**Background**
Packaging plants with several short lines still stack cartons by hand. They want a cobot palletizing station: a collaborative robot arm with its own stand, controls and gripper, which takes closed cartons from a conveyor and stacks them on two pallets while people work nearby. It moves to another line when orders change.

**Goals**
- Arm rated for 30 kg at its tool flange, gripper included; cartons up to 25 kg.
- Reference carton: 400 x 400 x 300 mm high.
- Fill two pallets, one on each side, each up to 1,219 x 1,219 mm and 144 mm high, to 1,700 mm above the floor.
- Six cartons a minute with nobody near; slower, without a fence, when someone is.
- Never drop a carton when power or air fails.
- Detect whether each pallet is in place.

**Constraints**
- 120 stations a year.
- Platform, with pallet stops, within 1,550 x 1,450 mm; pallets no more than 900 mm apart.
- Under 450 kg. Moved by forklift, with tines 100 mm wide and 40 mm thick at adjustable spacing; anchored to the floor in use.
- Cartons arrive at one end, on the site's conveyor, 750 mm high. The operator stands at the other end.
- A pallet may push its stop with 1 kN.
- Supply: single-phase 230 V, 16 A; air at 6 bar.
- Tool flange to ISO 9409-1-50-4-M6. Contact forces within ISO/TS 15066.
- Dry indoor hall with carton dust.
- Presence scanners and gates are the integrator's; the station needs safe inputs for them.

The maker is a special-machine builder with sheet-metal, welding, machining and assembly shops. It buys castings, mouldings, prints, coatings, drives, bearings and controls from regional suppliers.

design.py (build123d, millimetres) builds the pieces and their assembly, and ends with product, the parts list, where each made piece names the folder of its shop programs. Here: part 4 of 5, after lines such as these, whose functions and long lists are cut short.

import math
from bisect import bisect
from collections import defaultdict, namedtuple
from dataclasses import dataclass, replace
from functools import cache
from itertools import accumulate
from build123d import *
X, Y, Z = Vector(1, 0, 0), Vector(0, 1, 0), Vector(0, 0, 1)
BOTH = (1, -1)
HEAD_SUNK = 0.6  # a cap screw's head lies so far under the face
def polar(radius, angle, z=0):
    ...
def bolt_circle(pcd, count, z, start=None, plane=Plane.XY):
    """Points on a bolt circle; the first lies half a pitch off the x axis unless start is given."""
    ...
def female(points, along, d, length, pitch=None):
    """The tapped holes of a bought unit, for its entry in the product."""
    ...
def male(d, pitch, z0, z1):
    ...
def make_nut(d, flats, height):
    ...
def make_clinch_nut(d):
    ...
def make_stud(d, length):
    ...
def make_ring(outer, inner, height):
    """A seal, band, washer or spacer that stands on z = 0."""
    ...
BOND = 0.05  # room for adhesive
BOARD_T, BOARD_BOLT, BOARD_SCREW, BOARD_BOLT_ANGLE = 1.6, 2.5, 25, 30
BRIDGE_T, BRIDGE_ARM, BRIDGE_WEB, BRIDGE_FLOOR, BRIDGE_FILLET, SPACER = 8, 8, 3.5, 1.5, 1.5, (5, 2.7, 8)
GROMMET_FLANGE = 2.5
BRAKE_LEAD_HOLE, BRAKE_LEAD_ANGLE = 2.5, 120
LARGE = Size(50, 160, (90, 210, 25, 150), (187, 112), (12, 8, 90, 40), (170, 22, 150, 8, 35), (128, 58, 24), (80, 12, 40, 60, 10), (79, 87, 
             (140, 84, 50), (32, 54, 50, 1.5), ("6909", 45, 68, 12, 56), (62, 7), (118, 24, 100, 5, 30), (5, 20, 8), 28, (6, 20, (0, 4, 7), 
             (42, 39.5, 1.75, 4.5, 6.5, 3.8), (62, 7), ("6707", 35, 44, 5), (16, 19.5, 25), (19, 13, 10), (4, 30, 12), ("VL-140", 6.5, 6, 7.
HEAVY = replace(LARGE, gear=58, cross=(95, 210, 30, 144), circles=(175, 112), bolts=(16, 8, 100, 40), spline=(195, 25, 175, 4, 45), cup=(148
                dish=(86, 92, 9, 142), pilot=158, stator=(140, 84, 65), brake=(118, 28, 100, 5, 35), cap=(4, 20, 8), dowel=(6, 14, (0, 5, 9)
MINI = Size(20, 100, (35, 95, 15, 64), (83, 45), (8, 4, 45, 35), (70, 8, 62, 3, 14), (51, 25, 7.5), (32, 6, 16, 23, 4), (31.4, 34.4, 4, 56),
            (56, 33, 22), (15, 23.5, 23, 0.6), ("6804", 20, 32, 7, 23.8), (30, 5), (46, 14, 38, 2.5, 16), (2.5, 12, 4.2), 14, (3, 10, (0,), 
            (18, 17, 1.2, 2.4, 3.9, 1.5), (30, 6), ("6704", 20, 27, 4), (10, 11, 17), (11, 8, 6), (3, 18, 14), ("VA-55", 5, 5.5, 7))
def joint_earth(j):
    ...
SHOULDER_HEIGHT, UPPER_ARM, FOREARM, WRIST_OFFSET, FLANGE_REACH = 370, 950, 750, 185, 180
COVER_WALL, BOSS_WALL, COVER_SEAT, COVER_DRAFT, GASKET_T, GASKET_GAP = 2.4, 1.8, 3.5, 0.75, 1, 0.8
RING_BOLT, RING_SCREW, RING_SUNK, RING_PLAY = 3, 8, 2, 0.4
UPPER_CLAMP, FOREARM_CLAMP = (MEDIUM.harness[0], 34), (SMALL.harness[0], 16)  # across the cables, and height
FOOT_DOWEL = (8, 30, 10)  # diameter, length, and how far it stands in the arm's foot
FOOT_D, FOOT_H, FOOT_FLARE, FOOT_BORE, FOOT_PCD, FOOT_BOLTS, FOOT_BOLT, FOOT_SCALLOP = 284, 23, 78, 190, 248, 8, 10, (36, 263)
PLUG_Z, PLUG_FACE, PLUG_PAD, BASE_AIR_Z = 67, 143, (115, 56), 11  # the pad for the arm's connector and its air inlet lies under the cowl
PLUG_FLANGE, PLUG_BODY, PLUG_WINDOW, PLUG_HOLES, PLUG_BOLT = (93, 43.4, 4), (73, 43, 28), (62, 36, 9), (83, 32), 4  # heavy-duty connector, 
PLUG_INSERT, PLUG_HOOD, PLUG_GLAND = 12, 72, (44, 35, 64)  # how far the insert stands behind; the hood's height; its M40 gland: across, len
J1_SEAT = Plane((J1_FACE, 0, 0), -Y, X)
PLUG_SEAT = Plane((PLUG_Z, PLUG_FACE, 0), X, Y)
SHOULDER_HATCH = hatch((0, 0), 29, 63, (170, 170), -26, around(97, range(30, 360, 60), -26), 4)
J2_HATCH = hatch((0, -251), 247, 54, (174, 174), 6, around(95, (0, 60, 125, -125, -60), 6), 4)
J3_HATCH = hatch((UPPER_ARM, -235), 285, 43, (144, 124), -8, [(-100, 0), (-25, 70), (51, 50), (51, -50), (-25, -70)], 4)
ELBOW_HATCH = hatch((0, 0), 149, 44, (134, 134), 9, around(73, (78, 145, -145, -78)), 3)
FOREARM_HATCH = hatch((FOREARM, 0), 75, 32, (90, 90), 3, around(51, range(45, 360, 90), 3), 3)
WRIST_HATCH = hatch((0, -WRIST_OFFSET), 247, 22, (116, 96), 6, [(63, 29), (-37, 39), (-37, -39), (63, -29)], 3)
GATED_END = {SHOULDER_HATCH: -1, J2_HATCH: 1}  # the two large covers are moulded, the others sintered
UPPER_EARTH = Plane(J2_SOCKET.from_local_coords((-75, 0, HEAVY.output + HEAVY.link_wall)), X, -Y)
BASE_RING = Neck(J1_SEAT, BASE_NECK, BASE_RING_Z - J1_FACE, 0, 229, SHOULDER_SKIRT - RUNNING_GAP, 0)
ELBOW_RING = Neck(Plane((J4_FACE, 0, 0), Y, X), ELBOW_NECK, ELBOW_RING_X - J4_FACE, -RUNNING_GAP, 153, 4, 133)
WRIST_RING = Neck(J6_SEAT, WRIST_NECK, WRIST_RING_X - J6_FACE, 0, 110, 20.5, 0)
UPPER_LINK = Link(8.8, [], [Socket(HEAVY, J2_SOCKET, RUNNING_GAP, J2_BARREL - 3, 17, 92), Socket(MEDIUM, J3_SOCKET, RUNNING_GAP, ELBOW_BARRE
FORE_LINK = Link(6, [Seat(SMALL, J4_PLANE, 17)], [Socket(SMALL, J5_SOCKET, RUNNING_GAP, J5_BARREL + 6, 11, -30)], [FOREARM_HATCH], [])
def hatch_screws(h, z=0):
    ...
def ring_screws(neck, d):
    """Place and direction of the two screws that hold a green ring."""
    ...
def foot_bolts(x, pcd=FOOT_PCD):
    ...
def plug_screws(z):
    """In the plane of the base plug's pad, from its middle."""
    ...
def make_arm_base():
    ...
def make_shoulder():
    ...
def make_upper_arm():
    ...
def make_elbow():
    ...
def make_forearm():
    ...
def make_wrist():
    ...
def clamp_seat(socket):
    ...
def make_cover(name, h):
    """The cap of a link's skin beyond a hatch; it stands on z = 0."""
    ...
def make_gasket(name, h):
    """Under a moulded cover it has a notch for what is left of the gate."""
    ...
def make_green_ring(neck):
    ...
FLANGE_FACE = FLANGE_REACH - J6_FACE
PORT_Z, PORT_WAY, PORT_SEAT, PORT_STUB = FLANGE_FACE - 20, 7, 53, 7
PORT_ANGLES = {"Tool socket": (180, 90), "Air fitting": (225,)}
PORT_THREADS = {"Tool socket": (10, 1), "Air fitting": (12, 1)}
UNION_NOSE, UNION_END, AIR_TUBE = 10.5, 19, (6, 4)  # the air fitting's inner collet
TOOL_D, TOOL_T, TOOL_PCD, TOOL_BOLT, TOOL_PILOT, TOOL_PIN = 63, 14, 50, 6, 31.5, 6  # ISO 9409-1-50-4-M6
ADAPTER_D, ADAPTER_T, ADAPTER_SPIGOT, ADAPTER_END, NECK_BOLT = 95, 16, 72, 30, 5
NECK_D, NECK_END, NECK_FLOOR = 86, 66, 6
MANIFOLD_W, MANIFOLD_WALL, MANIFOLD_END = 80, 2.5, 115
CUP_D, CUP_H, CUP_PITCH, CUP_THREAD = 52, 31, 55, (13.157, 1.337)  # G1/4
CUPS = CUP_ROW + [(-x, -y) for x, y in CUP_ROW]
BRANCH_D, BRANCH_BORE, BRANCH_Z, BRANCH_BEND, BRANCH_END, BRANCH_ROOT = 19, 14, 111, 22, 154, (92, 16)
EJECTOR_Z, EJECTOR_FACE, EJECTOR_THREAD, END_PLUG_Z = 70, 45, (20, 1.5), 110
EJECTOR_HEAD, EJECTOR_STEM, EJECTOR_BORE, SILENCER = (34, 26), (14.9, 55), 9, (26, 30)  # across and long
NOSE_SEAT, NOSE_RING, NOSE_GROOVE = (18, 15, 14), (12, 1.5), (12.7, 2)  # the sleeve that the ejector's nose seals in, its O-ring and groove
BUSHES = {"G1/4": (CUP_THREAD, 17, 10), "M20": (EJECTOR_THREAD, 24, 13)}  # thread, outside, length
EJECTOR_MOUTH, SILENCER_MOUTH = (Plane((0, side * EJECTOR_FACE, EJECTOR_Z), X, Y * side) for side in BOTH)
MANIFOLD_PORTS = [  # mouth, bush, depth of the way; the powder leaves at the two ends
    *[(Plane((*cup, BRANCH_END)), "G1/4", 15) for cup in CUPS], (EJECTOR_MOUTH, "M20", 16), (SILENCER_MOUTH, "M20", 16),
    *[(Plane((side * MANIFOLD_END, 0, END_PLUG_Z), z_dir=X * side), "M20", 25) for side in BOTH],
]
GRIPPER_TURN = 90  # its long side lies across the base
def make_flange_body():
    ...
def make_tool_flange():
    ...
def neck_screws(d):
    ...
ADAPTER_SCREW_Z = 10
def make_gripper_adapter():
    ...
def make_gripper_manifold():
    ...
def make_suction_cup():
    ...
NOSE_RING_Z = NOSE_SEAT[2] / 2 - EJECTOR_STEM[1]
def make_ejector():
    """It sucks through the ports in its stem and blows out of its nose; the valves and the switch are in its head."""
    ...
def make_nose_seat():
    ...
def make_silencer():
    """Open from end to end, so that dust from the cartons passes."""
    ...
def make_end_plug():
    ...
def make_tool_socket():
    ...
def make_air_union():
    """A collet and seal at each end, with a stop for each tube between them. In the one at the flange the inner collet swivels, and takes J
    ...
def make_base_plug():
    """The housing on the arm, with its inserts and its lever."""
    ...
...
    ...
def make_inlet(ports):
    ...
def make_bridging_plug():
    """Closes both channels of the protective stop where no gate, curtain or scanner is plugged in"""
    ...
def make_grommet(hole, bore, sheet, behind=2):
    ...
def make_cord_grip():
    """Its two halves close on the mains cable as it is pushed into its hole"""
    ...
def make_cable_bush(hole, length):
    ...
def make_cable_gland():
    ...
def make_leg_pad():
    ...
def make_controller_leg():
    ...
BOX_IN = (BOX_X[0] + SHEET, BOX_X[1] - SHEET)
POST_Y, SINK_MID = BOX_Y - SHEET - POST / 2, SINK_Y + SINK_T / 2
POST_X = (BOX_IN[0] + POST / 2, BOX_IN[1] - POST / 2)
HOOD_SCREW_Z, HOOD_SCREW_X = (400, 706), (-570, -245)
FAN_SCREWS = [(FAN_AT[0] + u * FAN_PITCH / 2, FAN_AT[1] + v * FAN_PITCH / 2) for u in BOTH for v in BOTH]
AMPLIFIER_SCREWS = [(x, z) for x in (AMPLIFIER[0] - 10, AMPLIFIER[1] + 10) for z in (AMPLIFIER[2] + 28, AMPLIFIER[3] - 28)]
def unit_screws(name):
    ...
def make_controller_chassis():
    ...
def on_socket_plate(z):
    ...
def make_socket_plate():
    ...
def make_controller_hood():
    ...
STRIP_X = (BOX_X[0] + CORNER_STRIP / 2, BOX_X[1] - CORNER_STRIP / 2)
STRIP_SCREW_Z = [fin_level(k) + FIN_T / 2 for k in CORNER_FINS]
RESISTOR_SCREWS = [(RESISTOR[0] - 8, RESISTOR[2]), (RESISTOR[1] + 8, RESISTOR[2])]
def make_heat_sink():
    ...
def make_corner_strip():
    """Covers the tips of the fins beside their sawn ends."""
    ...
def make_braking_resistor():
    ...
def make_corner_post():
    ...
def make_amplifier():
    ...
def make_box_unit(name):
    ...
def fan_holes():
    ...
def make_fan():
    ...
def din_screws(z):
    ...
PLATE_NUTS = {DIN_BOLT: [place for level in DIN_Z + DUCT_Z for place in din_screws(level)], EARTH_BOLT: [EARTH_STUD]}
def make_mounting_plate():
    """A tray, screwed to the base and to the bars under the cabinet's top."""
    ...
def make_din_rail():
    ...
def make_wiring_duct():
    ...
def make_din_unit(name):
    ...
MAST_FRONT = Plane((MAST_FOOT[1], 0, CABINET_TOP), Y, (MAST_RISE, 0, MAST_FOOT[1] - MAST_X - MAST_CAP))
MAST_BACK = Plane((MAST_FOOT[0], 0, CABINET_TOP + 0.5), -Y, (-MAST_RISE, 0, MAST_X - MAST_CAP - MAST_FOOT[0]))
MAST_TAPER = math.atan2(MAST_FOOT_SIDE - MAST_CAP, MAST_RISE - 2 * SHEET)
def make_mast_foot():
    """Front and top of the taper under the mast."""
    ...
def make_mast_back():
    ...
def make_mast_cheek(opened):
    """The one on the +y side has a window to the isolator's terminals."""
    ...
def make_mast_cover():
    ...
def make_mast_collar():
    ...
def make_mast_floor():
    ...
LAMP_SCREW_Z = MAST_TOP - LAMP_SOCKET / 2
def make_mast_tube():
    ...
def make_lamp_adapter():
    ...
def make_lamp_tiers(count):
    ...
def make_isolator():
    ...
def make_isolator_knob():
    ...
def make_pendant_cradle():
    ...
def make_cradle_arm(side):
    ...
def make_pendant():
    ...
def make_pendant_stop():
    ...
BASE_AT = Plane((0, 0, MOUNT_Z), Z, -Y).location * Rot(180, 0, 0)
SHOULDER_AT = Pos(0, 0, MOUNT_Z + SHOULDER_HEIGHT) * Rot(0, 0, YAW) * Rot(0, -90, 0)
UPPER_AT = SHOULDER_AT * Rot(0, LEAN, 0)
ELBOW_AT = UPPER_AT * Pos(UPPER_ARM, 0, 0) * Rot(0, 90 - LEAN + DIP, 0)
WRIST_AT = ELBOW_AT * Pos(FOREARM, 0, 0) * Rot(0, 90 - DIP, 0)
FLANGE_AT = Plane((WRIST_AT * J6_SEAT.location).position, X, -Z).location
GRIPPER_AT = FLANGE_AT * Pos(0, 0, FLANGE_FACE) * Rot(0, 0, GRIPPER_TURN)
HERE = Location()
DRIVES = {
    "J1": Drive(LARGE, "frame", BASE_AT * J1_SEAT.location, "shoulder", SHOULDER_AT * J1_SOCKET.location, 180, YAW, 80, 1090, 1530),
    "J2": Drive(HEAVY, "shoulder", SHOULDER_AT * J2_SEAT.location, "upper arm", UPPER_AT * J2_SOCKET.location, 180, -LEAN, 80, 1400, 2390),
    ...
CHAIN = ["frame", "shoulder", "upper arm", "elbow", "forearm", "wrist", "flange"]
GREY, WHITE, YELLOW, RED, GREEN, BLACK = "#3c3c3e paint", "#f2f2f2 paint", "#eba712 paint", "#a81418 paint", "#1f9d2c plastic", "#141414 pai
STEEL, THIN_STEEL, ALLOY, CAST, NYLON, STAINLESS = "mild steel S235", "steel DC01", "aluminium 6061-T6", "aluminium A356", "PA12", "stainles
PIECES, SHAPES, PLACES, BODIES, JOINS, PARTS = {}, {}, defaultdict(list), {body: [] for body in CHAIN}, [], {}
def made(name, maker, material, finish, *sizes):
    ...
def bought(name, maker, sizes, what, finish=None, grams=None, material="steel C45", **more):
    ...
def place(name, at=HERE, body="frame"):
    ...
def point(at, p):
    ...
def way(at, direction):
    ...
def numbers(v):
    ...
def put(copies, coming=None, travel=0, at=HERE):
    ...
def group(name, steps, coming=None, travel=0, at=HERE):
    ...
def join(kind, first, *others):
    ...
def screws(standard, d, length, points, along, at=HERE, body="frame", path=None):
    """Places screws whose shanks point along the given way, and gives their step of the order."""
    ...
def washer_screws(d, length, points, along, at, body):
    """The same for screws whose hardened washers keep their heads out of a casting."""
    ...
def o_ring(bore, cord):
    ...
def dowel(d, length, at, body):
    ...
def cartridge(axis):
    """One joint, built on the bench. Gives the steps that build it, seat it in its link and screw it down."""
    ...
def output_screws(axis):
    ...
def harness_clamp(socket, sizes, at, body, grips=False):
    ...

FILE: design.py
def cover(title, name, h, at, body):
    gasket = place(made(f"{title} gasket", make_gasket, "rubber EPDM", "#707070 rubber", name, h), at * h.plane.location, body)
    look = ("ABS", "#f2f2f2 plastic") if h in GATED_END else (NYLON, WHITE)
    cap = place(made(f"{title} cover", make_cover, *look, name, h), at * h.plane.offset(GASKET_GAP).location, body)
    return [put(gasket, h.plane.z_dir, 70, at), put(cap, h.plane.z_dir, 70, at), screws("ISO4762", h.bolt, h.screw, hatch_screws(h, GASKET_GAP + COVER_SEAT), -h.plane.z_dir, at, body)]


def green_ring(name, neck, at, body, material="acetal (POM)"):
    band = place(made(name, make_green_ring, material, GREEN, neck), at * neck.plane.location, body)
    return [put(band, neck.plane.z_dir, 60, at)] + [screws("ISO7380", RING_BOLT, RING_SCREW, [p], along, at, body) for p, along in ring_screws(neck, neck.outer - 2 * RING_SUNK)]


def air_inlet(face):
    name = bought("Air inlet", make_air_union, (), "push-in bulkhead union M12x1 for tube 6 at both ends, 10 bar", "nickel", 12, "brass C360", threads=male(*PORT_THREADS["Air fitting"], 0, -PORT_STUB))
    return put(place(name, face), face.z_dir, 25)


def lay_out_arm_base():
    """It is wired on the bench, through the bore in its foot."""
    base = place(made("Arm base", make_arm_base, CAST, "#222224 paint"), BASE_AT)
    at, what = BASE_AT * PLUG_SEAT.location, "keyed modular heavy-duty connector size 10 B with lever and side-entry hood M40: 20 contacts 500 V 16 A, 25 screened contacts 50 V 4 A, earth terminals"
    plug = place(bought("Base plug", make_base_plug, (), what, "#8c9094 paint", 240, "aluminium A380"), at)
    hood = place(bought("Base plug hood", make_plug_hood, (), what, "#8c9094 paint", 330, "aluminium A380"), at)
    joint, bore = cartridge("J1"), LARGE.housing_d + 2 * BOND
    light = place(bought("Status light", make_ring, (bore + 3, bore, 10), "LED strip 24 V 3 W, self-adhesive", "white plastic", 15, "PET"), BASE_AT * J1_SEAT.offset(4).location)
    join("glue", PARTS["J1"]["housing"], light)  # by its back, so that it shines outward through the opal ring
    steps = [put(base), put(plug, X, 20), screws("ISO4762", PLUG_BOLT, 12, plug_screws(PLUG_FLANGE[2]), -Z, at), air_inlet(Plane(at * Pos(BASE_AIR_Z - PLUG_Z, 0, 0))),
             *joint, put(light, Z, 80), *green_ring("Base ring", BASE_RING, BASE_AT, "frame", "acrylic")]
    bolts = washer_screws(FOOT_BOLT, 45, foot_bolts(FOOT_H), -X, BASE_AT, "frame")  # each comes into its scallop from the side, under the green ring
    bolting = [{**put(bolt), "path": [numbers(Z * bolts["travel"]), numbers(way(BASE_AT, outward))]} for bolt, outward in zip(bolts["put"], foot_bolts(0))]
    return [*group("arm base", steps, Z, 20), *bolting, put(hood, X, 20)]


def lay_out_arm():
    shoulder = place(made("Shoulder", make_shoulder, CAST, WHITE), SHOULDER_AT, "shoulder")
    upper = place(made("Upper arm", make_upper_arm, CAST, WHITE), UPPER_AT, "upper arm")
    elbow = place(made("Elbow", make_elbow, CAST, WHITE), ELBOW_AT, "elbow")
    forearm = place(made("Forearm", make_forearm, CAST, WHITE), ELBOW_AT, "forearm")
    wrist = place(made("Wrist", make_wrist, CAST, WHITE), WRIST_AT, "wrist")
    hood = place(made("Flange body", make_flange_body, ALLOY, BLACK), FLANGE_AT, "flange")
    flange = place(made("Tool flange", make_tool_flange, STAINLESS, "stainless steel"), FLANGE_AT * Pos(0, 0, FLANGE_FACE), "flange")
    pin = dowel(TOOL_PIN, 16, FLANGE_AT * Pos(-TOOL_PCD / 2, 0, FLANGE_FACE - 8), "flange")
    join("press", flange, pin)  # on the bench, so that no force goes through J6
    ports = {}
    for name, maker, what in (("Tool socket", make_tool_socket, "keyed tool socket M8, 8 pins, 24 V, with flying leads"), ("Air fitting", make_air_union, "rotary push-in bulkhead union M12x1 for tube 6 at both ends, 10 bar")):
        bought(name, maker, (), what, "nickel", 12, "brass C360", threads=male(*PORT_THREADS[name], 0, -PORT_STUB))
        ports[name] = [put(place(name, FLANGE_AT * Plane(polar(PORT_SEAT, a, PORT_Z), z_dir=polar(1, a)).location, "flange"), polar(1, a), 25, FLANGE_AT) for a in PORT_ANGLES[name]]
    # J4 is plugged before it goes into the forearm, and the harness is led in ahead of it. The others are reached through the covers.
    return [
        *lay_out_arm_base(), put(shoulder, Z, 100), output_screws("J1"),
        *cartridge("J2"), put(upper, -Y, 110, UPPER_AT), output_screws("J2"), *earth_screw(Plane(UPPER_AT * UPPER_EARTH.location), 10, EARTH_BOLT, "upper arm"),
        *group("elbow and forearm", [
            put(elbow), *green_ring("Forearm ring", ELBOW_RING, ELBOW_AT, "elbow"),
            *group("forearm", [put(forearm), *cartridge("J4")], X, 70, ELBOW_AT), output_screws("J4"), *cartridge("J3"),
        ], Y, 100, ELBOW_AT), output_screws("J3"),
        *group("wrist", [put(wrist), *cartridge("J5"), *cartridge("J6"), *green_ring("Wrist ring", WRIST_RING, WRIST_AT, "wrist")], -Y, 70, ELBOW_AT), output_screws("J5"),
        *group("flange body", [put(hood), *ports["Tool socket"]], Z, 55, FLANGE_AT), *ports["Air fitting"],
        *group("tool flange", [put(flange), put(pin, Z, 15, FLANGE_AT)], Z, 15, FLANGE_AT), output_screws("J6"),
        *[harness_clamp(socket, UPPER_CLAMP, UPPER_AT, "upper arm", socket.size is HEAVY) for socket in UPPER_LINK.sockets], harness_clamp(FORE_LINK.sockets[0], FOREARM_CLAMP, ELBOW_AT, "forearm"),
        *cover("Shoulder", "shoulder", SHOULDER_HATCH, SHOULDER_AT, "shoulder"), *cover("J2", "upper arm", J2_HATCH, UPPER_AT, "upper arm"), *cover("J3", "upper arm", J3_HATCH, UPPER_AT, "upper arm"),
        *cover("Elbow", "elbow", ELBOW_HATCH, ELBOW_AT, "elbow"), *cover("Forearm", "forearm", FOREARM_HATCH, ELBOW_AT, "forearm"), *cover("Wrist", "wrist", WRIST_HATCH, WRIST_AT, "wrist"),
    ]

def lay_out_gripper():
    at, on = GRIPPER_AT, "flange"
    square = at * Rot(0, 0, -GRIPPER_TURN)
    adapter = place(made("Gripper adapter", make_gripper_adapter, ALLOY, "aluminium"), square, on)
    manifold = place(made("Gripper manifold", make_gripper_manifold, NYLON, "#1c1c1c plastic"), at, on)
    for name, ((d, pitch), outside, length) in BUSHES.items():
        bought(f"Threaded bush {d:.0f}", make_ring, (outside, d, length), f"threaded insert {name}, {outside} x {length}", "brass", round(outside / 2), "brass C360", threads=female([(0, 0, 0)], Z, d, length, pitch))
    bushes = [(place(f"Threaded bush {BUSHES[name][0][0]:.0f}", at * mouth.offset(-BUSHES[name][2]).location, on), mouth.z_dir) for mouth, name, _ in MANIFOLD_PORTS]
    sleeve = place(bought("Nose seat", make_nose_seat, (), "seat sleeve {} x {} x {} for the ejector's nose".format(*NOSE_SEAT), "brass", 9, "brass C360"), at * EJECTOR_MOUTH.offset(-EJECTOR_STEM[1]).location, on)
    join("glue", manifold, sleeve, *(bush for bush, _ in bushes))
    bought("Suction cup", make_suction_cup, (), f"bellows suction cup {CUP_D} with G1/4 fitting, whose flow valve shuts if the cup is left open", "#2c6b1c rubber", 24, "TPU", threads=male(*CUP_THREAD, 0, -8))
    bought("End plug", make_end_plug, (), "blanking plug M20x1.5", "black plastic", 6, "PA6", threads=male(*EJECTOR_THREAD, 0, -10))
    bought("Vacuum ejector", make_ejector, (), "vacuum ejector cartridge 6 bar with normally open 24 V 1 W valve, non-return valve, blow-off and vacuum switch", "dark grey plastic", 110, "PA6", threads=male(*EJECTOR_THREAD, 0, -12))
    bought("Exhaust silencer", make_silencer, (), "open through silencer M20x1.5", "black plastic", 12, "PA6", threads=male(*EJECTOR_THREAD, 0, -10))
    ejector = [put(place("Vacuum ejector", at * EJECTOR_MOUTH.location, on)), put(place(o_ring(*NOSE_RING), at * EJECTOR_MOUTH.offset(NOSE_RING_Z).location, on), -Y, 15, at)]
    fittings = [put(place("End plug", at * Plane((side * MANIFOLD_END, 0, END_PLUG_Z), z_dir=X * side).location, on), X * side, 15, at) for side in BOTH]
    fittings += [*group("ejector", ejector, Y, 60, at), put(place("Exhaust silencer", at * SILENCER_MOUTH.location, on), -Y, 15, at), put([place("Suction cup", at * Pos(*cup, BRANCH_END), on) for cup in CUPS], Z, 15, at)]
    return [
        put(adapter, Z, 15, at), screws("ISO4762", TOOL_BOLT, 20, bolt_circle(TOOL_PCD, 4, ADAPTER_SCREW_Z), -Z, square, on),
        *group("gripper", [put(manifold), put(sleeve, Y, 60, at), *(put(bush, outward, 18, at) for bush, outward in bushes), *fittings], Z, 25, at), *[screws("ISO7380", NECK_BOLT, 16, [p], along, at, on) for p, along in neck_screws(NECK_D)],
    ]


HALF_TURN = Rot(0, 0, 180)


def flipped(z):
    """Turned over about the base's middle line at that height."""
    return Pos(0, 0, 2 * z) * Rot(180, 0, 0)


def gland(face):
    return put(place(bought("Cable gland", make_cable_gland, (), "cable gland M12x1.5 for cable 3 to 6.5", "black plastic", 4, "PA6", threads=male(*GLAND_THREAD, 0, -8)), face), face.z_dir, 15)


def bushes(wall, hole, thick, points, outward):
    """Rubber bushes in the cable ways of a thick wall."""
    name = bought(f"Cable bush {hole}", make_cable_bush, (hole, thick), f"push-in cable bush {hole} x {thick}", "black rubber", hole // 8, "rubber EPDM")
    placed = [place(name, Plane(p, z_dir=outward)) for p in points]
    join("press", wall, *placed)
    return put(placed, outward, thick + 4)


def clinch_nuts(sheet, d, points, outward):
    placed = [place(bought(f"Clinch nut M{d}", make_clinch_nut, (d,), f"CLINCH M{d}"), Plane(p, z_dir=outward)) for p in points]
    join("press", sheet, *placed)
    return put(placed, outward, 6)


def nuts(d, points, outward):
    name = bought(f"Nut M{d}", make_nut, (d, *{4: (7, 3.2), 6: (10, 5.2)}[d]), f"ISO4032 M{d}")
    return put([place(name, Plane(p, z_dir=outward)) for p in points], outward, 12)


def lay_out_base():
    skirt = place(made("Base skirt", make_base_skirt, STEEL, GREY))
    ribs = [place(made("Cross rib", make_cross_rib, STEEL, GREY), Pos(x, 0, 0)) for x in RIB_X]
    bars = [place(made("Foot bar", make_foot_bar, STEEL, GREY), turn) for turn in (HERE, HALF_TURN)]
    ends = [place(made("End plate", make_end_plate, STEEL, GREY), turn * Pos(SKIRT_END, 0, 0)) for turn in (HERE, HALF_TURN)]
    rails = [place(made("Cover rail", make_cover_rail, STEEL, GREY), turn * Pos(end * RAIL_X, 0, 0)) for turn in (HERE, HALF_TURN) for end in BOTH]
    seat = place(made("Column seat", make_column_seat, STEEL, GREY), Pos(0, 0, BASE_TOP))
    join("weld", skirt, *ribs, *bars, *ends, *rails, seat)  # MIG
    posts = [place(made("Guide post", make_guide_post, STEEL, GREY), Pos(end * GUIDE_BOLT_X, side * ANCHOR_Y, FOOT_BAR_T)) for side in BOTH for end in BOTH]
    join("weld", bars[0], *posts[:2])
    join("weld", bars[1], *posts[2:])
    steps = group("base", [put(skirt), put(ribs, -Z, 150), put(bars, -Z, 20), put(ends[0], X, 20), put(ends[1], -X, 20), put(rails, Z, 20), put(seat, Z, 20), put(posts, Z, 20)])
    steps.append(bushes(skirt, WAY_D, SKIRT_T, [(x, y, BASE_TOP) for x, y in (FRONT_WAY, REAR_WAY, (0, 0))], Z))
    steps += [bushes(rib, RIB_WAY_D, RIB_T, [(x + RIB_T / 2, y, RIB_WAY_Z) for y in RIB_WAYS], X) for rib, x in zip(ribs, RIB_X)]
    feet = [(end * LEVEL_X, side * ANCHOR_Y) for end in BOTH for side in BOTH]
    thin_nut = bought("Lock nut M12", make_nut, (12, 18, 6), "ISO4035 M12")
    steps += [screws("ISO4026", LEVEL_BOLT, 30, [(x, y, 30) for x, y in feet], -Z), put([place(thin_nut, Pos(x, y, FOOT_BAR_T)) for x, y in feet], Z, 25)]
    for side, title in zip(BOTH, ("Right", "Left")):
        y = sensor_screws(1)[0][1]
        bracket = place(made("Sensor bracket", make_sensor_bracket, THIN_STEEL, "zinc steel"), Pos(SENSOR_X, 0, 0) * (HERE if side > 0 else HALF_TURN))
        face = Plane((SENSOR_X, side * (y + 14), SENSOR_Z), z_dir=Y * side)
        sensor = place(bought("Pallet sensor", make_pallet_sensor, (), "diffuse photoelectric sensor M18, 24 V, M12 plug", "black plastic", 45, "PBT-GF30", threads=male(18, 1, 0, -26)), face)
        nut = place(bought("Sensor nut", make_nut, (18, 24, 4), "sensor nut M18x1", "nickel", 6, "brass C360", threads=female([(0, 0, 0)], Z, 18, 4, 1)), face.offset(-SHEET - 4))
        steps += [gland(Plane((SENSOR_X, side * BASE_SIDE, SENSOR_Z), X, Y * side)), put(bracket, Z, 20), screws("ISO4762", 4, 12, [(x, side * y, FOOT_BAR_T + SHEET) for x, _ in sensor_screws(1)], -Z), put(sensor, Y * side, 45), put(nut, Y * -side, 35)]
        guide = place(made(f"{title} guide", make_guide, STEEL, YELLOW, side))
        front = place(made("Guide nose", make_guide_cap, STEEL, YELLOW, False), Pos(GUIDE_END + GUIDE_T, 0, 0) if side > 0 else Pos(GUIDE_END, 0, 0) * HALF_TURN)
        rear = place(made("Guide tail", make_guide_cap, STEEL, YELLOW, True), Pos(-GUIDE_END, 0, 0) if side > 0 else Pos(-GUIDE_END - TAIL_T, 0, 0) * HALF_TURN)
        join("weld", guide, front, rear)
        turn = HERE if side > 0 else flipped(STOP_MID)
        strap, channel, root = (place(made(f"Stop {name}", maker, STEEL, YELLOW), turn) for name, maker in (("strap", make_stop_strap), ("channel", make_stop_channel), ("root", make_stop_root)))
        join("weld", channel, strap, root)
        steps += [*group(f"{title} guide", [
            put(guide), put(front, X, 20), put(rear, -X, 20), *group(f"{title} stop", [put(channel), put(root, Y * -side, 20), put(strap, -X, 90)], -X, 90),
            screws("ISO4762", STOP_BOLT, 12, [(STOP_BACK, side * y, z) for y, z in stop_screws()], X), screws("ISO4762", STOP_BOLT, 12, root_screws(side * (GUIDE_OUT - GUIDE_T)), Y * side),
        ], Z, 160), screws("ISO7380", GUIDE_BOLT, 16, [(end * GUIDE_BOLT_X, side * ANCHOR_Y, GUIDE_TOP) for end in BOTH], -Z)]
    return steps


def lay_out_column():
    tube = place(made("Column tube", make_column_tube, STEEL, GREY))
    foot = place(made("Column foot", make_column_foot, STEEL, GREY), flipped(COLUMN_Z[0] / 2))
    head = place(made("Column head", make_column_head, STEEL, GREY), Pos(0, 0, COLUMN_Z[1]))
    collar = place(made("Column collar", make_column_collar, STEEL, GREY), Pos(0, 0, CABINET_TOP))
    top = place(made("Housing top", make_housing_top, THIN_STEEL, GREY), Pos(0, 0, CABINET_TOP))
    ties = [place(made("Column tie", make_column_tie, STEEL, GREY), Pos(0, 0, z)) for z in TIE_Z]
    bar = place(made("Cowl block", make_cowl_block, STEEL, GREY))
    join("weld", tube, foot, head, collar, bar, *ties)
    join("weld", collar, top)
    plate = place(made("Arm plate", make_arm_plate, ALLOY, "aluminium"), Pos(0, 0, MOUNT_Z))
    pins = [[dowel(*COLUMN_DOWEL, Pos(p + Z * z), "frame") for p in places] for places, z in ((SEAT_DOWELS, BASE_TOP), (HEAD_DOWELS, COLUMN_Z[1]))]
    key = dowel(*FOOT_DOWEL[:2], Pos(-FOOT_PCD / 2, 0, MOUNT_Z + FOOT_DOWEL[2] - FOOT_DOWEL[1]), "frame")
    join("press", "Column seat-1", *pins[0])
    join("press", head, *pins[1])
    join("press", plate, key)
    steps = [
        put(pins[0], Z, 25), *group("column", [put(tube), put(collar, Z, 320), put(top, -Z, 590), put(ties, -X, 30), put(bar, X, 30), put(foot, -Z, 20), put(head, Z, 20)], Z, 40),
        *[bushes(tube, COLUMN_WAY_D, COLUMN_WALL, [(side * COLUMN_FACE, 0, COLUMN_WAYS[name]) for name in names], X * side) for side, names in zip(BOTH, (["out"], ["in", "valve"]))],
        screws("ISO4762", COLUMN_BOLT, 35, [(x, y, COLUMN_Z[0]) for x, y in COLUMN_BOLTS], -Z),
        put(pins[1], Z, 25), put(plate, Z, 20), screws("ISO4762", PLATE_BOLT, 30, [p + Z * (MOUNT_Z - PLATE_BOLT - HEAD_SUNK) for p in PLATE_BOLTS], -Z), put(key, Z, 25),
        put(place(made("Column sleeve", make_column_sleeve, THIN_STEEL, "#262628 paint")), X, 190),
        *[screws("ISO7380", SLEEVE_BOLT, 10, [sleeve_screw(side * (COLUMN_FACE + SHEET))], Y * -side) for side in BOTH],
    ]
    for side, turn in zip(BOTH, (HERE, HALF_TURN)):
        steps += [put(place(made("Column shroud", make_column_shroud, "PETG", GREY), turn), Y * side, 140),
                  screws("ISO7380", SHROUD_BOLT, 10, [(x, side * (COLUMN_FACE + SHROUD_TAB[2]), z) for x, z in shroud_screws()], Y * -side)]
    valve = place(bought("Air valve", make_air_valve, (), "bistable solenoid shut-off valve with filter, non-return valve and pressure switch, 24 V 2 W, 6 bar", "aluminium", 240, ALLOY), Pos(-COLUMN_FACE, 0, VALVE_SCREWS[0][1]))
    return steps + [
        put(valve, -X, 30), screws("ISO4762", 4, 40, [(-COLUMN_FACE - 34, y, z) for y, z in VALVE_SCREWS], X),
        put(place(made("Valve box", make_valve_box, THIN_STEEL, GREY)), -X, 60), screws("ISO7380", 4, 10, [(-COLUMN_FACE - SHEET, y, z) for y, z in VALVE_BOX_SCREWS], X),
    ]


PANEL_DEVICES = {
    "Emergency stop": ("stop", "emergency stop button 22 mm, two NC contacts", "#c81414 plastic", 70),
    "Reset button": ("button", "lit push button 22 mm, 24 V", "white plastic", 35),
    "Port socket": ("socket", "capped panel socket 22 mm, keyed", "black plastic", 25),
    "Lamp base": ("lamp", "tower lamp 24 V 4 W, three tiers", "white plastic", 90),
}


def panel_device(name, face, sheet, more=()):
    """A device in a 22 mm hole, with its lock nut behind the sheet."""
    head, what, finish, grams = PANEL_DEVICES[name]
    device = place(bought(name, make_panel_device, (head,), what, finish, grams, "PA6", threads=male(*BUTTON_THREAD, 0, -BARREL)), face)
    nut = bought("Panel nut", make_nut, (BUTTON_THREAD[0], 27, 5), "lock nut M22x1.5", "black plastic", 3, "PA6", threads=female([(0, 0, 0)], Z, BUTTON_THREAD[0], 5, BUTTON_THREAD[1]))
    return [put([device, *more], face.z_dir, CONTACTS + 4), put(place(nut, face.offset(-sheet - 5)), -face.z_dir, CONTACTS + 4)]


DIN_RATINGS = {
    "Terminal block": ("terminal strip 2.5 mm2 with earth terminals and 2 A fused 24 V outlets", "grey plastic", 420), "PLC": ("PLC 24 V 10 W with fieldbus, 16 inputs, 16 outputs", "dark grey plastic", 420),
    "Safety relay": ("safety relay 24 V, two channels", "yellow plastic", 190), "Ethernet switch": ("Ethernet switch 24 V, eight ports", "dark grey plastic", 320),
    "Power supply": ("power supply 230 V to 24 V 10 A", "aluminium", 900), "Control breaker": ("circuit breaker 230 V 4 A, two poles", "white plastic", 220),
    "Main breaker": ("circuit breaker 230 V 16 A, two poles", "white plastic", 220),
}


def earth_lug(face, d=EARTH_BOLT, body="frame"):
    """A toothed washer and the earth wire's lug on a bare patch of metal."""
    (outside, bore), size = EARTH_LUGS[d], f" M{d}" * (d != EARTH_BOLT)
    washer = place(bought("Toothed washer" + size, make_ring, (outside, bore, WASHER_T), f"toothed lock washer DIN 6798 A {bore}", "zinc steel", round(d * d / 90, 1), "spring steel"), face, body)
    lug = place(bought("Earth lug" + size, make_ring, (2 * d, bore, LUG_T), f"ring lug M{d} for the earth wire", "copper", round(d * d / 50, 1), "copper"), face.offset(WASHER_T), body)
    return [put(washer, face.z_dir, 15), put(lug, face.z_dir, 15)]


def earth_screw(face, length=8, d=EARTH_BOLT, body="frame"):
    return [*earth_lug(face, d, body), screws("ISO4762" if d == EARTH_BOLT else "ISO7380", d, length, [face.offset(WASHER_T + LUG_T).origin], -face.z_dir, HERE, body)]


def earth_nut(face):
    return [*earth_lug(face), nuts(EARTH_BOLT, [face.offset(WASHER_T + LUG_T).origin], face.z_dir)]


def earth_stud(cover, inner, thick):
    """A flush stud in a cover, with its earth wire's lug."""
    stud = place(bought("Earth stud", make_stud, (EARTH_BOLT, 12), f"STUD M{EARTH_BOLT}x12"), inner.offset(-thick))
    join("press", cover, stud)
    return [put(stud, -inner.z_dir, 15), *earth_nut(inner)]


def way_grommets(sheet, x, ways, outward):
    """Grommets in the cable ways of an upright sheet."""
    placed = [place(bought(f"Grommet {d}", make_grommet, (d, d - 5, SHEET), f"grommet {d} x {d - 5}", "black rubber", d // 8, "rubber EPDM"), Plane((x, y, z), z_dir=outward)) for y, z, d in ways]
    join("snap", sheet, *placed)
    return put(placed, outward, 10)


def cord_grip(sheet, face):
    """One at each end of the mains cable's open run keeps a pull off its terminals."""
    what = f"snap-in strain relief bush for a hole of {GROMMET_HOLE} and a cable of {MAINS_D}, 150 N"
    grip = place(bought("Cord grip", make_cord_grip, (), what, "black plastic", 2, "PA6 V0"), face)
    join("snap", sheet, grip)
    return put(grip, face.z_dir, 10)


def lay_out_mounting_plate():
    plate = place(made("Mounting plate", make_mounting_plate, "galvanised steel DX51D", "zinc steel"))
    steps = [put(plate), *(clinch_nuts(plate, d, [(x, PLATE_Y - MOUNTING_T, z) for x, z in places], -Y) for d, places in PLATE_NUTS.items())]
    for row, z in enumerate(DIN_Z):
        rail = place(bought("Mounting rail", make_din_rail, (), "top-hat rail TS35 x 7.5, 300 long", "zinc steel", 105, "galvanised steel DX51D"), Pos(0, PLATE_Y, z))
        steps += [put(rail, Y, 20), screws("ISO7380", DIN_BOLT, 6, [(x, PLATE_Y + 1, z) for x, z in din_screws(z)], -Y)]
        for name, (level, x, *_) in DIN_UNITS.items():
            if level == row:
                unit = place(bought(name, make_din_unit, (name,), DIN_RATINGS[name][0] + ", with rail clip", *DIN_RATINGS[name][1:], "PC V0"), Pos(x, PLATE_Y, z))
                join("clamp", rail, unit)
                steps.append(put(unit, X, 430))
    for z in DUCT_Z:
        duct = place(bought("Wiring duct", make_wiring_duct, (), "slotted wiring duct 25 x 45", "grey plastic", 70, "PVC"), Pos(0, PLATE_Y, z))
        steps += [put(duct, Y, 120), screws("ISO7380", DIN_BOLT, 8, [(x, PLATE_Y + 2, z) for x, z in din_screws(z)], -Y)]
    steps += earth_screw(Plane((EARTH_STUD[0], PLATE_Y, EARTH_STUD[1]), X, Y), 10)
    return [*group("mounting plate", steps, Z, 40), screws("ISO4762", MOUNTING_BOLT, 10, [(x, y, BASE_TOP + MOUNTING_T) for x, y in PLATE_SCREWS], -Z, path=[[0, 0, 40], [0, -120, 0]]), *earth_screw(Plane((*BASE_EARTH, BASE_TOP)))]


def lay_out_mast():
    foot = place(made("Mast foot", make_mast_foot, THIN_STEEL, GREY))
    floor = place(made("Mast floor", make_mast_floor, STEEL, GREY), Pos(0, 0, CABINET_TOP))
    slants = [Plane((0, side * MAST_FOOT_SIDE, CABINET_TOP), X, (0, -math.cos(MAST_TAPER), -side * math.sin(MAST_TAPER))) for side in BOTH]
    opened = slants[0].offset(-SHEET)
    cheeks = [place(made("Open mast cheek", make_mast_cheek, THIN_STEEL, GREY, True), opened), place(made("Mast cheek", make_mast_cheek, THIN_STEEL, GREY, False), slants[1])]
    collar = place(made("Mast collar", make_mast_collar, STEEL, GREY), Pos(MAST_X, 0, MAST_FOOT_TOP))
    tube = place(made("Mast tube", make_mast_tube, STEEL, GREY), Pos(MAST_X, 0, 0))
    back = place(made("Mast back", make_mast_back, THIN_STEEL, GREY), MAST_BACK)
    join("weld", foot, floor, tube, back, collar, *cheeks)
    face = MAST_FRONT.location * Pos(0, ISOLATOR_RISE, 0.04)
    what = "rotary isolator 230 V 20 A, two poles, lockable"
    isolator = [place(bought("Isolator", make_isolator, (), what, "#e8d420 plastic", 110, "PA6 V0"), face), place(bought("Isolator knob", make_isolator_knob, (), what, "#c81414 plastic", 20, "PA6 V0"), face)]
    join("snap", foot, isolator[0])
    adapter = place(made("Lamp adapter", make_lamp_adapter, NYLON, GREY), Pos(MAST_X, 0, 0))
    tiers = [place(bought(name, make_lamp_tiers, (count,), PANEL_DEVICES["Lamp base"][1], finish, 45 * count, "PC"), Pos(MAST_X, 0, LAMP_Z + LAMP_BASE + below * LAMP_TIER))
             for name, finish, below, count in (("Clear lamp tiers", "#dcdcdc plastic", 0, 2), ("Green lamp tier", "#18e028 plastic", 2, 1))]
    steps = [put(foot), put(floor, -Z, 20), put(back, -X, 30), put(cheeks[0], Y, 30), put(cheeks[1], -Y, 30), put(tube, Z, 20), put(collar, Z, 280), put(isolator, MAST_FRONT.z_dir, 45),
             put(place(made("Mast cover", make_mast_cover, "ABS V0", "#3c3c3e plastic"), opened), -opened.z_dir, 10), screws("ISO7380", MAST_COVER_BOLT, 6, [(x, up, -SHEET) for x, up in MAST_COVER_SCREWS], Z, opened.location),
             *group("lamp", [put(adapter), *panel_device("Lamp base", Plane((MAST_X, 0, LAMP_Z)), 4, tiers)], Z, 30)]
    for side, title in zip(BOTH, ("Right", "Left")):
        steps += [screws("ISO7380", ARM_BOLT, 8, [(MAST_X, side * (MAST_W / 2 + 3), LAMP_SCREW_Z)], Y * -side), put(place(made(f"{title} cradle arm", make_cradle_arm, STEEL, GREY, side)), Y * side, 30),
                  screws("ISO7380", ARM_BOLT, 8, [(MAST_X, side * (MAST_W / 2 + CRADLE_T), z) for z in ARM_SCREWS], Y * -side)]
    steps += [put(place(made("Pendant cradle", make_pendant_cradle, STEEL, GREY), CRADLE), CRADLE.z_dir, 30), screws("ISO7380", CRADLE_BOLT, 8, [(u, v, -2 * CRADLE_T) for u, v in CRADLE_SCREWS], Z, CRADLE.location)]
    return [*group("mast", steps, Z, 20), screws("ISO7380", MAST_BOLT, 20, [(x, y, CABINET_TOP - SHEET - BAR_T) for x, y in MAST_BOLTS], Z),
            bushes(floor, MAST_WAY, SHEET + MAST_FLOOR_T, [(MAST_WAY_X, 0, CABINET_TOP - SHEET)], -Z), *earth_screw(Plane((MAST_WAY_X, MAST_EARTH_Y, CABINET_TOP), X, -Z))]

def lay_out_cabinet():
    wrap = place(made("Cabinet wrap", make_cabinet_wrap, THIN_STEEL, GREY))
    sides = [place(made("Right cabinet side", make_cabinet_side, THIN_STEEL, GREY, True), Pos(0, INSIDE, 0)), place(made("Left cabinet side", make_cabinet_side, THIN_STEEL, GREY, False), Pos(0, -CABINET_SIDE, 0))]
    bars = [place(made("Cross bar", make_cross_bar, STEEL, GREY), Pos(x, 0, CABINET_TOP - SHEET)) for x in MAST_BOLT_X]
    join("weld", wrap, *sides, *bars)
    face, what = SLOPE.location * Pos(0, SCREEN_AT, 0), "touchscreen 10.1 inch, 24 V 12 W, with spring clips"
    screen = [place(bought("Touchscreen", make_touchscreen, (), what, "#dfe3e6 plastic", 950, "PC-ABS V0"), face), place(bought("Touchscreen glass", make_glass, GLASS, what, "#202024 plastic", 70, "glass"), face * Pos(0, 0, SCREEN[2] - 1))]
    join("snap", wrap, screen[0])
    stop_at, reset_at = (Plane(SLOPE.from_local_coords(at), Y, SLOPE.z_dir) for at in BUTTONS.values())
    legend = place(bought("Stop legend", make_ring, (54, BUTTON_HOLE, 1), "emergency stop legend disc", "#e8d420 plastic", 3, "ABS"), stop_at)
    shell = [put(wrap), put(bars, -Z, 20), put(sides[0], Y, 20), put(sides[1], -Y, 20), *earth_screw(Plane((MAST_BOLT_X[1], BAR_EARTH_Y, CABINET_TOP - SHEET - BAR_T), X, -Z))]
    shell += [clinch_nuts(sheet, PANEL_BOLT, [(x, side * INSIDE, z) for x, z in PANEL_SCREWS], Y * -side) for sheet, side in zip(sides, BOTH)]
    steps = [*shell, *lay_out_mast(), put(legend, SLOPE.z_dir, 10), *panel_device("Emergency stop", stop_at.offset(1), SHEET + 1),
             *panel_device("Reset button", reset_at, SHEET), put(screen, SLOPE.z_dir, 40), put(place(made("Port plate", make_port_plate, STAINLESS, "stainless steel"), Pos(0, CABINET_SIDE, 0)), Y, 10)]
    for z in PORT_ZS:
        steps += panel_device("Port socket", Plane((PORT_X, CABINET_SIDE + PANEL_T, z), X, Y), SHEET + PANEL_T)
    for side, turn in zip(BOTH, (HERE, flipped(HOUSING_MID))):
        steps += [put(place(made("Splice strip", make_splice_strip, STEEL, "zinc steel"), turn), -X, 40), screws("ISO7380", HOUSING_BOLT, 8, [(x, side * CABINET_SIDE, z) for x, z in splice_screws(1)], Y * -side)]
    steps = [*lay_out_mounting_plate(), *group("cabinet", steps, X, 620), screws("ISO4762", MOUNTING_BOLT, 12, [(x, PLATE_TIE_Y, PLATE_TOP - MOUNTING_T) for x in MAST_BOLT_X], Z, path=[[0, 0, -100], [0, -160, 0]])]
    for side, turn in zip(BOTH, (HERE, flipped(HOUSING_MID))):
        filler = place(made("Housing filler", make_housing_filler, THIN_STEEL, GREY), turn)
        steps += [screws("ISO7380", RAIL_BOLT, 10, [(x, side * CABINET_SIDE, z) for x, z in rail_screws(1)], Y * -side),
                  *group(filler, [put(filler), *earth_stud(filler, Plane((FILLER_EARTH_X, side * INSIDE, HOUSING_MID), X, Y * -side), SHEET)], Y * side, 40),
                  screws("ISO7380", HOUSING_BOLT, 8, [(x, side * CABINET_SIDE, z) for x, z in splice_screws(-1)], Y * -side)]
        outside = side * (CABINET_SIDE + PANEL_T)
        panel = place(made("Red panel", make_red_panel, THIN_STEEL, RED), Pos(0, min(outside, side * CABINET_SIDE), 0))
        grip = place(bought("Recessed grip", make_recessed_grip, (*GRIP, PANEL_T), "snap-in recessed grip 110 x 54", "#28282a plastic", 25, "ABS"), Plane((GRIP_AT[0], outside, GRIP_AT[1]), X * -side, Y * side))
        kind = ("Filter fan", "snap-in filter fan 24 V 5 W", 320) if side < 0 else ("Outlet filter", "snap-in outlet filter", 120)
        vent = place(bought(kind[0], make_filter_vent, (side < 0,), kind[1], "#eeeeee plastic", kind[2], "ABS V0"), Plane((VENT_AT[0], outside, VENT_AT[1]), X * -side, Y * side))
        join("snap", panel, grip, vent)
        inner = Plane((PANEL_EARTH[0], side * CABINET_SIDE, PANEL_EARTH[1]), X, Y * -side)
        steps += [*group(panel, [put(panel), *earth_stud(panel, inner, PANEL_T), put([grip, vent], Y * side, 60)], Y * side, 60), screws("ISO7380", PANEL_BOLT, 6, [(x, outside, z) for x, z in PANEL_SCREWS], Y * -side)]
    back = place(made("Housing back", make_housing_back, THIN_STEEL, GREY))
    steps += group("housing back", [put(back), way_grommets(back, HOUSING_REAR, HOUSING_WAYS, -X), cord_grip(back, Plane((HOUSING_REAR, *MAINS_WAY), Y, -X)),
                                    *earth_stud(back, Plane((HOUSING_REAR + SHEET, *BACK_EARTH), Y, X), SHEET)], -X, 130)
    return steps + [screws("ISO7380", HOUSING_BOLT, 10, [(HOUSING_REAR, side * TIE_BOLT_Y, z) for side in BOTH for z in TIE_Z], X)]


def lay_out_controller():
    deck = place(made("Deck cover", make_deck_cover, THIN_STEEL, GREY))
    pads = [place(made("Leg pad", make_leg_pad, STEEL, GREY), Pos(x, y, DECK_TOP)) for x, y in LEG_AT]
    legs = [place(made("Controller leg", make_controller_leg, "free-cutting steel 11SMnPb30", "blackened steel"), Pos(x, y, DECK_TOP + LEG_PAD_T)) for x, y in LEG_AT]
    grommet = place(bought("Deck grommet", make_grommet, (GROMMET_HOLE, 11, SHEET), "grommet 16 x 11", "black rubber", 2, "rubber EPDM"), Pos(*DECK_WAYS[1], DECK_TOP))
    bars = [place("Cross bar", Pos(x, 0, DECK_TOP - SHEET)) for x in LEG_X]
    join("weld", deck, *bars)
    join("snap", deck, grommet)
    tray, stud = place(made("Controller chassis", make_controller_chassis, THIN_STEEL, BLACK)), Plane((*BOX_EARTH, BOX_Z[0] + SHEET))
    runners = [place(made("Controller runner", make_controller_runner, STEEL, BLACK), Pos(0, side * LEG_Y, BOX_Z[0])) for side in BOTH]
    join("weld", tray, *runners)
    chassis = [put(tray), put(runners, -Z, 20), way_grommets(tray, BOX_X[1], BOX_WAYS, X), screws("ISO7380", EARTH_BOLT, 10, [(*BOX_EARTH, BOX_Z[0])], Z), *earth_nut(stud)]
    grip = place(bought("Controller grip", make_recessed_grip, (*BOX_GRIP, SHEET), "snap-in recessed grip {} x {}".format(*BOX_GRIP), "#28282a plastic", 15, "ABS V0"), Plane((BOX_X[0], 0, BOX_GRIP_Z), Y, -X))
    join("snap", tray, grip)
    chassis += [clinch_nuts(tray, BOX_BOLT, [(BOX_IN[0], y, z) for y, z in SOCKET_PLATE_SCREWS], X), put(place(made("Socket plate", make_socket_plate, THIN_STEEL, BLACK), Pos(BOX_X[0], 0, 0)), -X, 10),
                screws("ISO7380", BOX_BOLT, 8, [(BOX_X[0] - SHEET, y, z) for y, z in SOCKET_PLATE_SCREWS], X)]
    sockets = [put(grip, -X, 25)] + [step for y, z in BOX_SOCKETS for step in panel_device("Port socket", Plane((BOX_X[0] - SHEET * on_socket_plate(z), y, z), Y, -X), SHEET + SHEET * on_socket_plate(z))]
    for name, what, grams in (("Controller power supply", "servo power supply 230 V 3 kVA to 300 V DC and 24 V, with contactor, fused outlets and 1 s of hold-up on 24 V", 2600), ("Main and safety boards", "robot main board and dual-channel safety board, 24 V 40 W, PL d, with safely limited speed and force, two-channel protective stop and speed inputs, pendant port and two joint bus ports", 1200)):
        holes = [(x, y, BOX_Z[0] + SHEET) for x, y in unit_screws(name)]
        chassis += [put(place(bought(name, make_box_unit, (name,), what, "zinc steel", grams, THIN_STEEL, threads=female(holes, Z, BOX_BOLT, 10))), Z, 350), screws("ISO7380", BOX_BOLT, 10, [(x, y, BOX_Z[0]) for x, y, _ in holes], Z)]
    sink = place(made("Heat sink", make_heat_sink, "aluminium 6063-T6", BLACK))
    amplifier = place(bought("Servo amplifier", make_amplifier, (), "six-axis servo amplifier 300 V, 20 A peak an axis, with safe torque off, six two-channel safe brake outputs and a braking chopper", "aluminium", 3400, ALLOY))
    resistor = place(bought("Braking resistor", make_braking_resistor, (), "aluminium-housed braking resistor 40 ohm 200 W with thermal switch", "aluminium", 290, ALLOY))
    strips = [place(made("Corner strip", make_corner_strip, THIN_STEEL, BLACK), Pos(x, -BOX_Y, 0)) for x in STRIP_X]
    posts = [place(made("Corner post", make_corner_post, ALLOY, "aluminium"), Pos(x, POST_Y, 0)) for x in POST_X]
    hood = place(made("Controller hood", make_controller_hood, THIN_STEEL, BLACK))
    fan = place(bought("Controller fan", make_fan, (), "fan 120 mm, 24 V 4 W", "black plastic", 160, "PBT-GF30", threads=female(fan_holes(), Z, BOX_BOLT, FAN_T)), Plane((FAN_AT[0], BOX_Y - SHEET, FAN_AT[1]), X, -Y))
    inlets = [put(place(made("Connector panel", make_connector_panel, STAINLESS, "stainless steel"))), screws("ISO7380", EARTH_BOLT, 10, [(-BASE_END, *INLET_EARTH)], X),
              *earth_nut(Plane((REAR_T - BASE_END, *INLET_EARTH), Y, X)), air_inlet(Plane((-BASE_END, AIR_INLET_Y, INLET_Z), Y, -X))]
    union, pitch = PORT_THREADS["Air fitting"]
    nut = bought("Air inlet nut", make_nut, (union, 17, 4), "lock nut M12x1", "nickel", 4, "brass C360", threads=female([(0, 0, 0)], Z, union, 4, pitch))
    inlets.append(put(place(nut, Plane((REAR_T - BASE_END, AIR_INLET_Y, INLET_Z), Y, X)), X, 25))
    safeguard = "plate with two keyed M12 sockets, for a two-channel protective stop and a two-channel speed input"
    for (name, y), what, ports in zip(INLETS.items(), ("keyed mains inlet 230 V 16 A", "plate with two keyed M12 sockets for pick sensor and fieldbus", safeguard), (1, 2, 2)):
        threads = {"threads": female(inlet_ports(ports, -INLET_PORT[1]), -Z, SOCKET_THREAD[0], SOCKET_THREAD[2], SOCKET_THREAD[1])} if ports > 1 else {}
        inlets += [put(place(bought(name, make_inlet, (ports,), what, "black plastic", 45, "PA6 V0", **threads), Plane((-BASE_END, y, INLET_Z), Y, -X)), -X, 25),
                   screws("ISO7380", INLET_BOLT, 10, [(-BASE_END - 4, u, v) for u, v in inlet_screws(y)], X), nuts(INLET_BOLT, [(REAR_T - BASE_END, u, v) for u, v in inlet_screws(y)], X)]
    bridging = bought("Bridging plug", make_bridging_plug, (), "bridging plug M12 for two channels", "black plastic", 8, "PA6 V0", threads=male(*SOCKET_THREAD[:2], 0, 1 - SOCKET_THREAD[2]))
    inlets.append(put(place(bridging, Plane((INLET_PORT[1] - BASE_END, INLETS["Safeguard connector"] - PORT_PITCH / 2, INLET_Z), Y, -X)), -X, 25))
    steps = [
        put(deck), put(bars, -Z, 20), clinch_nuts(deck, DECK_BOLT, [(x, y, DECK_TOP - SHEET) for x, y in REAR_SCREWS], -Z), put(grommet, Z, 10), cord_grip(deck, Plane((*DECK_WAYS[0], DECK_TOP))),
        put(pads, Z, 10), put(legs, Z, 10), screws("ISO7380", LEG_BOLT, 25, [(x, y, DECK_TOP - SHEET - BAR_T) for x, y in LEG_AT], Z),
        *group("connector panel", inlets, -X, 40), screws("ISO7380", DECK_BOLT, 6, [(x, y, DECK_TOP + REAR_T) for x, y in REAR_SCREWS], -Z),
        *group("controller chassis", chassis, Z, 20), screws("ISO7380", LEG_BOLT, 20, [(x, y, BOX_Z[0] + SHEET) for x, y in LEG_AT], -Z, path=[[0, 0, 360]]), *sockets,
        *group("heat sink", [
            put(sink), put([amplifier, resistor], Y, 20), screws("ISO4762", BOX_BOLT, 12, [(x, SINK_Y + SINK_T + 3, z) for x, z in AMPLIFIER_SCREWS + RESISTOR_SCREWS], -Y),
            *earth_screw(Plane((SINK_EARTH[0], SINK_Y + SINK_T, SINK_EARTH[1]), X, Y), 10),
        ], -Y, 110), put(posts, Y, 30), put(strips, -Y, 10), screws("ISO7380", BOX_BOLT, 10, [(x, -BOX_Y - SHEET, z) for x in STRIP_X for z in STRIP_SCREW_Z], Y),
        *[screws("ISO7380", BOX_BOLT, 10, [(x, y, z) for y in (SINK_MID, POST_Y) for z in POST_RISE], along) for x, along in zip(BOX_X, (X, -X))],
        *group("controller hood", [put(hood), *earth_stud(hood, Plane((HOOD_EARTH[0], BOX_Y - SHEET, HOOD_EARTH[1]), X, -Y), SHEET), put(fan, -Y, 30), screws("ISO7380", BOX_BOLT, 10, [(x, BOX_Y, z) for x, z in FAN_SCREWS], -Y)], Y, 240),
        screws("ISO7380", BOX_BOLT, 10, [(x, BOX_Y, z) for x in POST_X for z in HOOD_SCREW_Z], -Y), screws("ISO7380", BOX_BOLT, 10, [(x, SINK_MID, BOX_Z[1]) for x in HOOD_SCREW_X], -Z),
    ]
    return [*group("deck", steps, -X, 600), *[screws("ISO7380", RAIL_BOLT, 10, [(x, side * CABINET_SIDE, z) for x, z in rail_screws(-1)], Y * -side) for side in BOTH]]


def lay_out_last():
    wrap = place(made("Cowl wrap", make_cowl_wrap, THIN_STEEL, GREY))
    cheeks = [place(made("Cowl cheek", make_cowl_cheek, THIN_STEEL, GREY), Pos(0, y, 0)) for y in (COWL_SIDE - SHEET, -COWL_SIDE)]
    join("weld", wrap, *cheeks)
    what, (w, h, thick) = "tablet teach pendant 24 V with enabling switch and emergency stop", PENDANT
    pendant = [place(bought("Pendant", make_pendant, (), what, "#242426 plastic", 1300, "PC-ABS"), CRADLE),
               place(bought("Pendant glass", make_glass, (w - 20 - GLASS_ROOM, h - 38 - GLASS_ROOM), what, "#08080a plastic", 80, "glass"), CRADLE.location * Pos(0, h / 2 + 7, thick - 1)),
               place(bought("Pendant stop", make_pendant_stop, (), what, "#c81414 plastic", 20, "PA6"), CRADLE.location * Pos(0, h + 21, 24))]
    join("rests", pendant[0], "Pendant cradle-1")
    cowl, going_in = group("cowl", [put(wrap), put(cheeks[0], Y, 20), put(cheeks[1], -Y, 20)], Y, 100)
    swung = {"at": [COLUMN_FACE + 11, 245, COWL_KNEE], "axis": numbers(Z), "angle": 70}  # it swings in from the side, between the plug's hood and the mast
    return [cowl, {**going_in, "turn": swung}, screws("ISO7380", COWL_BOLT, 10, [(COLUMN_FACE + SHEET, y, z) for y, z in COWL_SCREWS], -X),
            *[screws("ISO7380", COWL_BOLT, 12, [cheek_screw(side * COWL_SIDE)], Y * -side) for side in BOTH],
            gland(Plane((*PENDANT_WAY, BASE_TOP))), {**put(pendant), "path": [numbers(CRADLE.y_dir * 20), numbers(CRADLE.z_dir * 80)]}]


def copies(name):
    return [at * SHAPES[name] for at in PLACES[name]]



BEND = 3.3  # a cable's bend radius, in diameters
EARTH_WIRE = "#b4c81e rubber"
MOTOR_LANES = {"J1": (5, 5.5, 90), "J2": (5, 5.5, 180), "J3": (4.4, 5.3, 120), "J4": (3.4, 4.8, 55), "J5": (3.4, 4.8, 0), "J6": (3, 4.6, 308)}  # across a joint's loose cores; radius and angle in the bundle
AIR_LANE, BUS_LANE, TOOL_LANE, GAUGE_LANE, EARTH_LANE = (AIR_TUBE[0], 0, 0), (3, 4.6, 260), (2, 4, 262), (2, 4, 220), (3, 4.6, 180)
BRAKE_LEAD = 1.5
J2_RUN, J3_RUN, J5_RUN = (clamp_seat(socket).offset(sizes[1]).origin.Y for socket, sizes in (*((s, UPPER_CLAMP) for s in UPPER_LINK.sockets), (FORE_LINK.sockets[0], FOREARM_CLAMP)))
LINK_WAYS = {  # the bundle's middle line from one joint's tube to the next; it lies in slack bows between its grommets and guides
    "frame": (BASE_AT, [(PLUG_Z, PLUG_FACE - PLUG_INSERT), (PLUG_Z, 92), (30, 92), (3, 44), (1, 0)]),
    "shoulder": (SHOULDER_AT, [(-104, 0), (-74, 82), (0, 82)]),
    "upper arm": (UPPER_AT, [(0, J2_RUN), (140, J2_RUN), (330, -205), (560, -275), (810, J3_RUN), (UPPER_ARM, J3_RUN)]),
    "elbow": (ELBOW_AT, [(0, 58), (56, 54), (90, 0)]),
    "forearm": (ELBOW_AT, [(330, 0), (420, 28), (540, -26), (650, J5_RUN), (FOREARM, J5_RUN)]),
    "wrist": (WRIST_AT, [(0, -WRIST_OFFSET)]),
}
BUS_BOWS = {"J2": [(-84, 56, 22), (0, 56, 30)], "J6": [(16, -153, -16), (6, -174, -42), (-20, -174, -22), (4, -162, 0)]}  # round J2's motor plug, and from J5's board to J6's


def cable(d, corners, finish="black rubber"):
    """A cable along corners (body, point), with an arc at each; the arcs are tighter where a leg is short."""
    legs = [b - a for (_, a), (_, b) in zip(corners, corners[1:])]
    headings, turns = [leg.normalized() for leg in legs], [0, *(math.radians(a.get_angle(b)) for a, b in zip(legs, legs[1:])), 0]
    widest = [(leg.length - 0.2) / max(math.tan(a / 2) + math.tan(b / 2), 1e-6) for leg, a, b in zip(legs, turns, turns[1:])]
    through = [(*corners[0], headings[0])]
    for k, ((body, corner), coming, going) in enumerate(zip(corners[1:], headings, headings[1:])):
        turn, radius = turns[k + 1], min(BEND * d, *widest[k : k + 2])
        if turn < 0.01:
            through.append((body, corner, going))
            continue
        inward, start, steps = (going - coming * going.dot(coming)).normalized(), corner - coming * (radius * math.tan(turn / 2)), math.ceil(turn / 0.55)
        for t in (turn * k / steps for k in range(steps + 1)):
            through.append((body, start + (coming * math.sin(t) + inward * (1 - math.cos(t))) * radius, coming * math.cos(t) + inward * math.sin(t)))
    return {"d": d, "finish": finish, "through": [[body, numbers(p), numbers(heading)] for body, p, heading in through + [(*corners[-1], headings[-1])]]}


def corners_on(body, at, *points):
    return [(body, point(at, p)) for p in points]


def bundle():
    """The bundle's corners from the base plug to the flange, and where it enters each joint's tube."""
    corners, entry = [], {}
    for (axis, d), parent, child in zip(DRIVES.items(), CHAIN, CHAIN[1:]):
        corners += corners_on(parent, LINK_WAYS[parent][0], *LINK_WAYS[parent][1])
        entry[axis] = len(corners)
        levels = (d.size.tube_end, d.size.dish_top)[:: 1 if d.holder == parent else -1]
        corners += [(body, point(d.seat, (0, 0, z))) for body, z in zip((parent, child), levels)]
    return corners + corners_on("flange", FLANGE_AT, (0, 0, PORT_Z)), entry


def lane(radius, angle):
    """The corners of a cable that runs beside the bundle's middle line."""
    middle = bundle()[0]
    headings = [(b - a).normalized() for (_, a), (_, b) in zip(middle, middle[1:])]
    aside, corners = Z * polar(radius, angle).Y + Y * polar(radius, angle).X, []
    for (body, corner), coming, going in zip(middle, headings[:1] + headings, headings + headings[-1:]):
        mitre = (coming + going).normalized()
        corners.append((body, corner + aside - coming * (aside.dot(mitre) / coming.dot(mitre))))
        aside -= mitre * (2 * aside.dot(mitre))
    return corners


def behind(axis, d, radius, angle, z):
    """The last leg of a cable that reaches a joint from behind."""
    drive = DRIVES[axis]
    turn = min(z, drive.size.bridge_end - GROMMET_FLANGE) - BEND * d - 1
    return corners_on(drive.holder, drive.seat, polar(radius, angle, turn), polar(radius, angle, z))


def board_port(axis, d, name, aside=0):
    j = DRIVES[axis].size
    return behind(axis, d, j.board.port_r + aside, dict(j.board.sockets)[name], j.cap_end - BOARD_T)


def beyond(inner, mouth, d, clear=BRIDGE_T):
    """The corner that a cable turns at when it has left a tube and its grommet."""
    return mouth[0], mouth[1] + (mouth[1] - inner[1]).normalized() * (BEND * d + clear)


def joint_leads(axis):
    """From a joint's motor plug to its stator, its brake and its earth screw."""
    drive, d = DRIVES[axis], MOTOR_LANES[axis][0]
    j, on = drive.size, lambda *points: corners_on(drive.holder, drive.seat, *points)
    pins, over_cap, past_board = Vector(j.lead_r, 0, j.bridge_top + 4), j.flange_end - 3.5, j.board.d / 2 + 5
    beside = Y * (d + BRAKE_LEAD) / 2
    brake = [*(polar(j.brake_lead_r, BRAKE_LEAD_ANGLE, z) for z in (j.cap_top, over_cap)), *(polar(past_board, a, over_cap) for a in (75, 20)), Vector(j.lead_r, 0, over_cap) + beside, pins + beside]
    core, winding = round(d / 2.5, 1), Vector(j.lead_r, 0, j.stator_end + 2)
    phases = [cable(core, on(*(end + polar(0.58 * core, angle) for end in (pins, winding))), "orange rubber") for angle in (0, 120, 240)]
    return [*phases, cable(BRAKE_LEAD, on(*brake), "red rubber")] + [cable(2, on(pins - beside, joint_earth(j) + (2, 3.5, -2)), EARTH_WIRE)] * (j is not MINI)
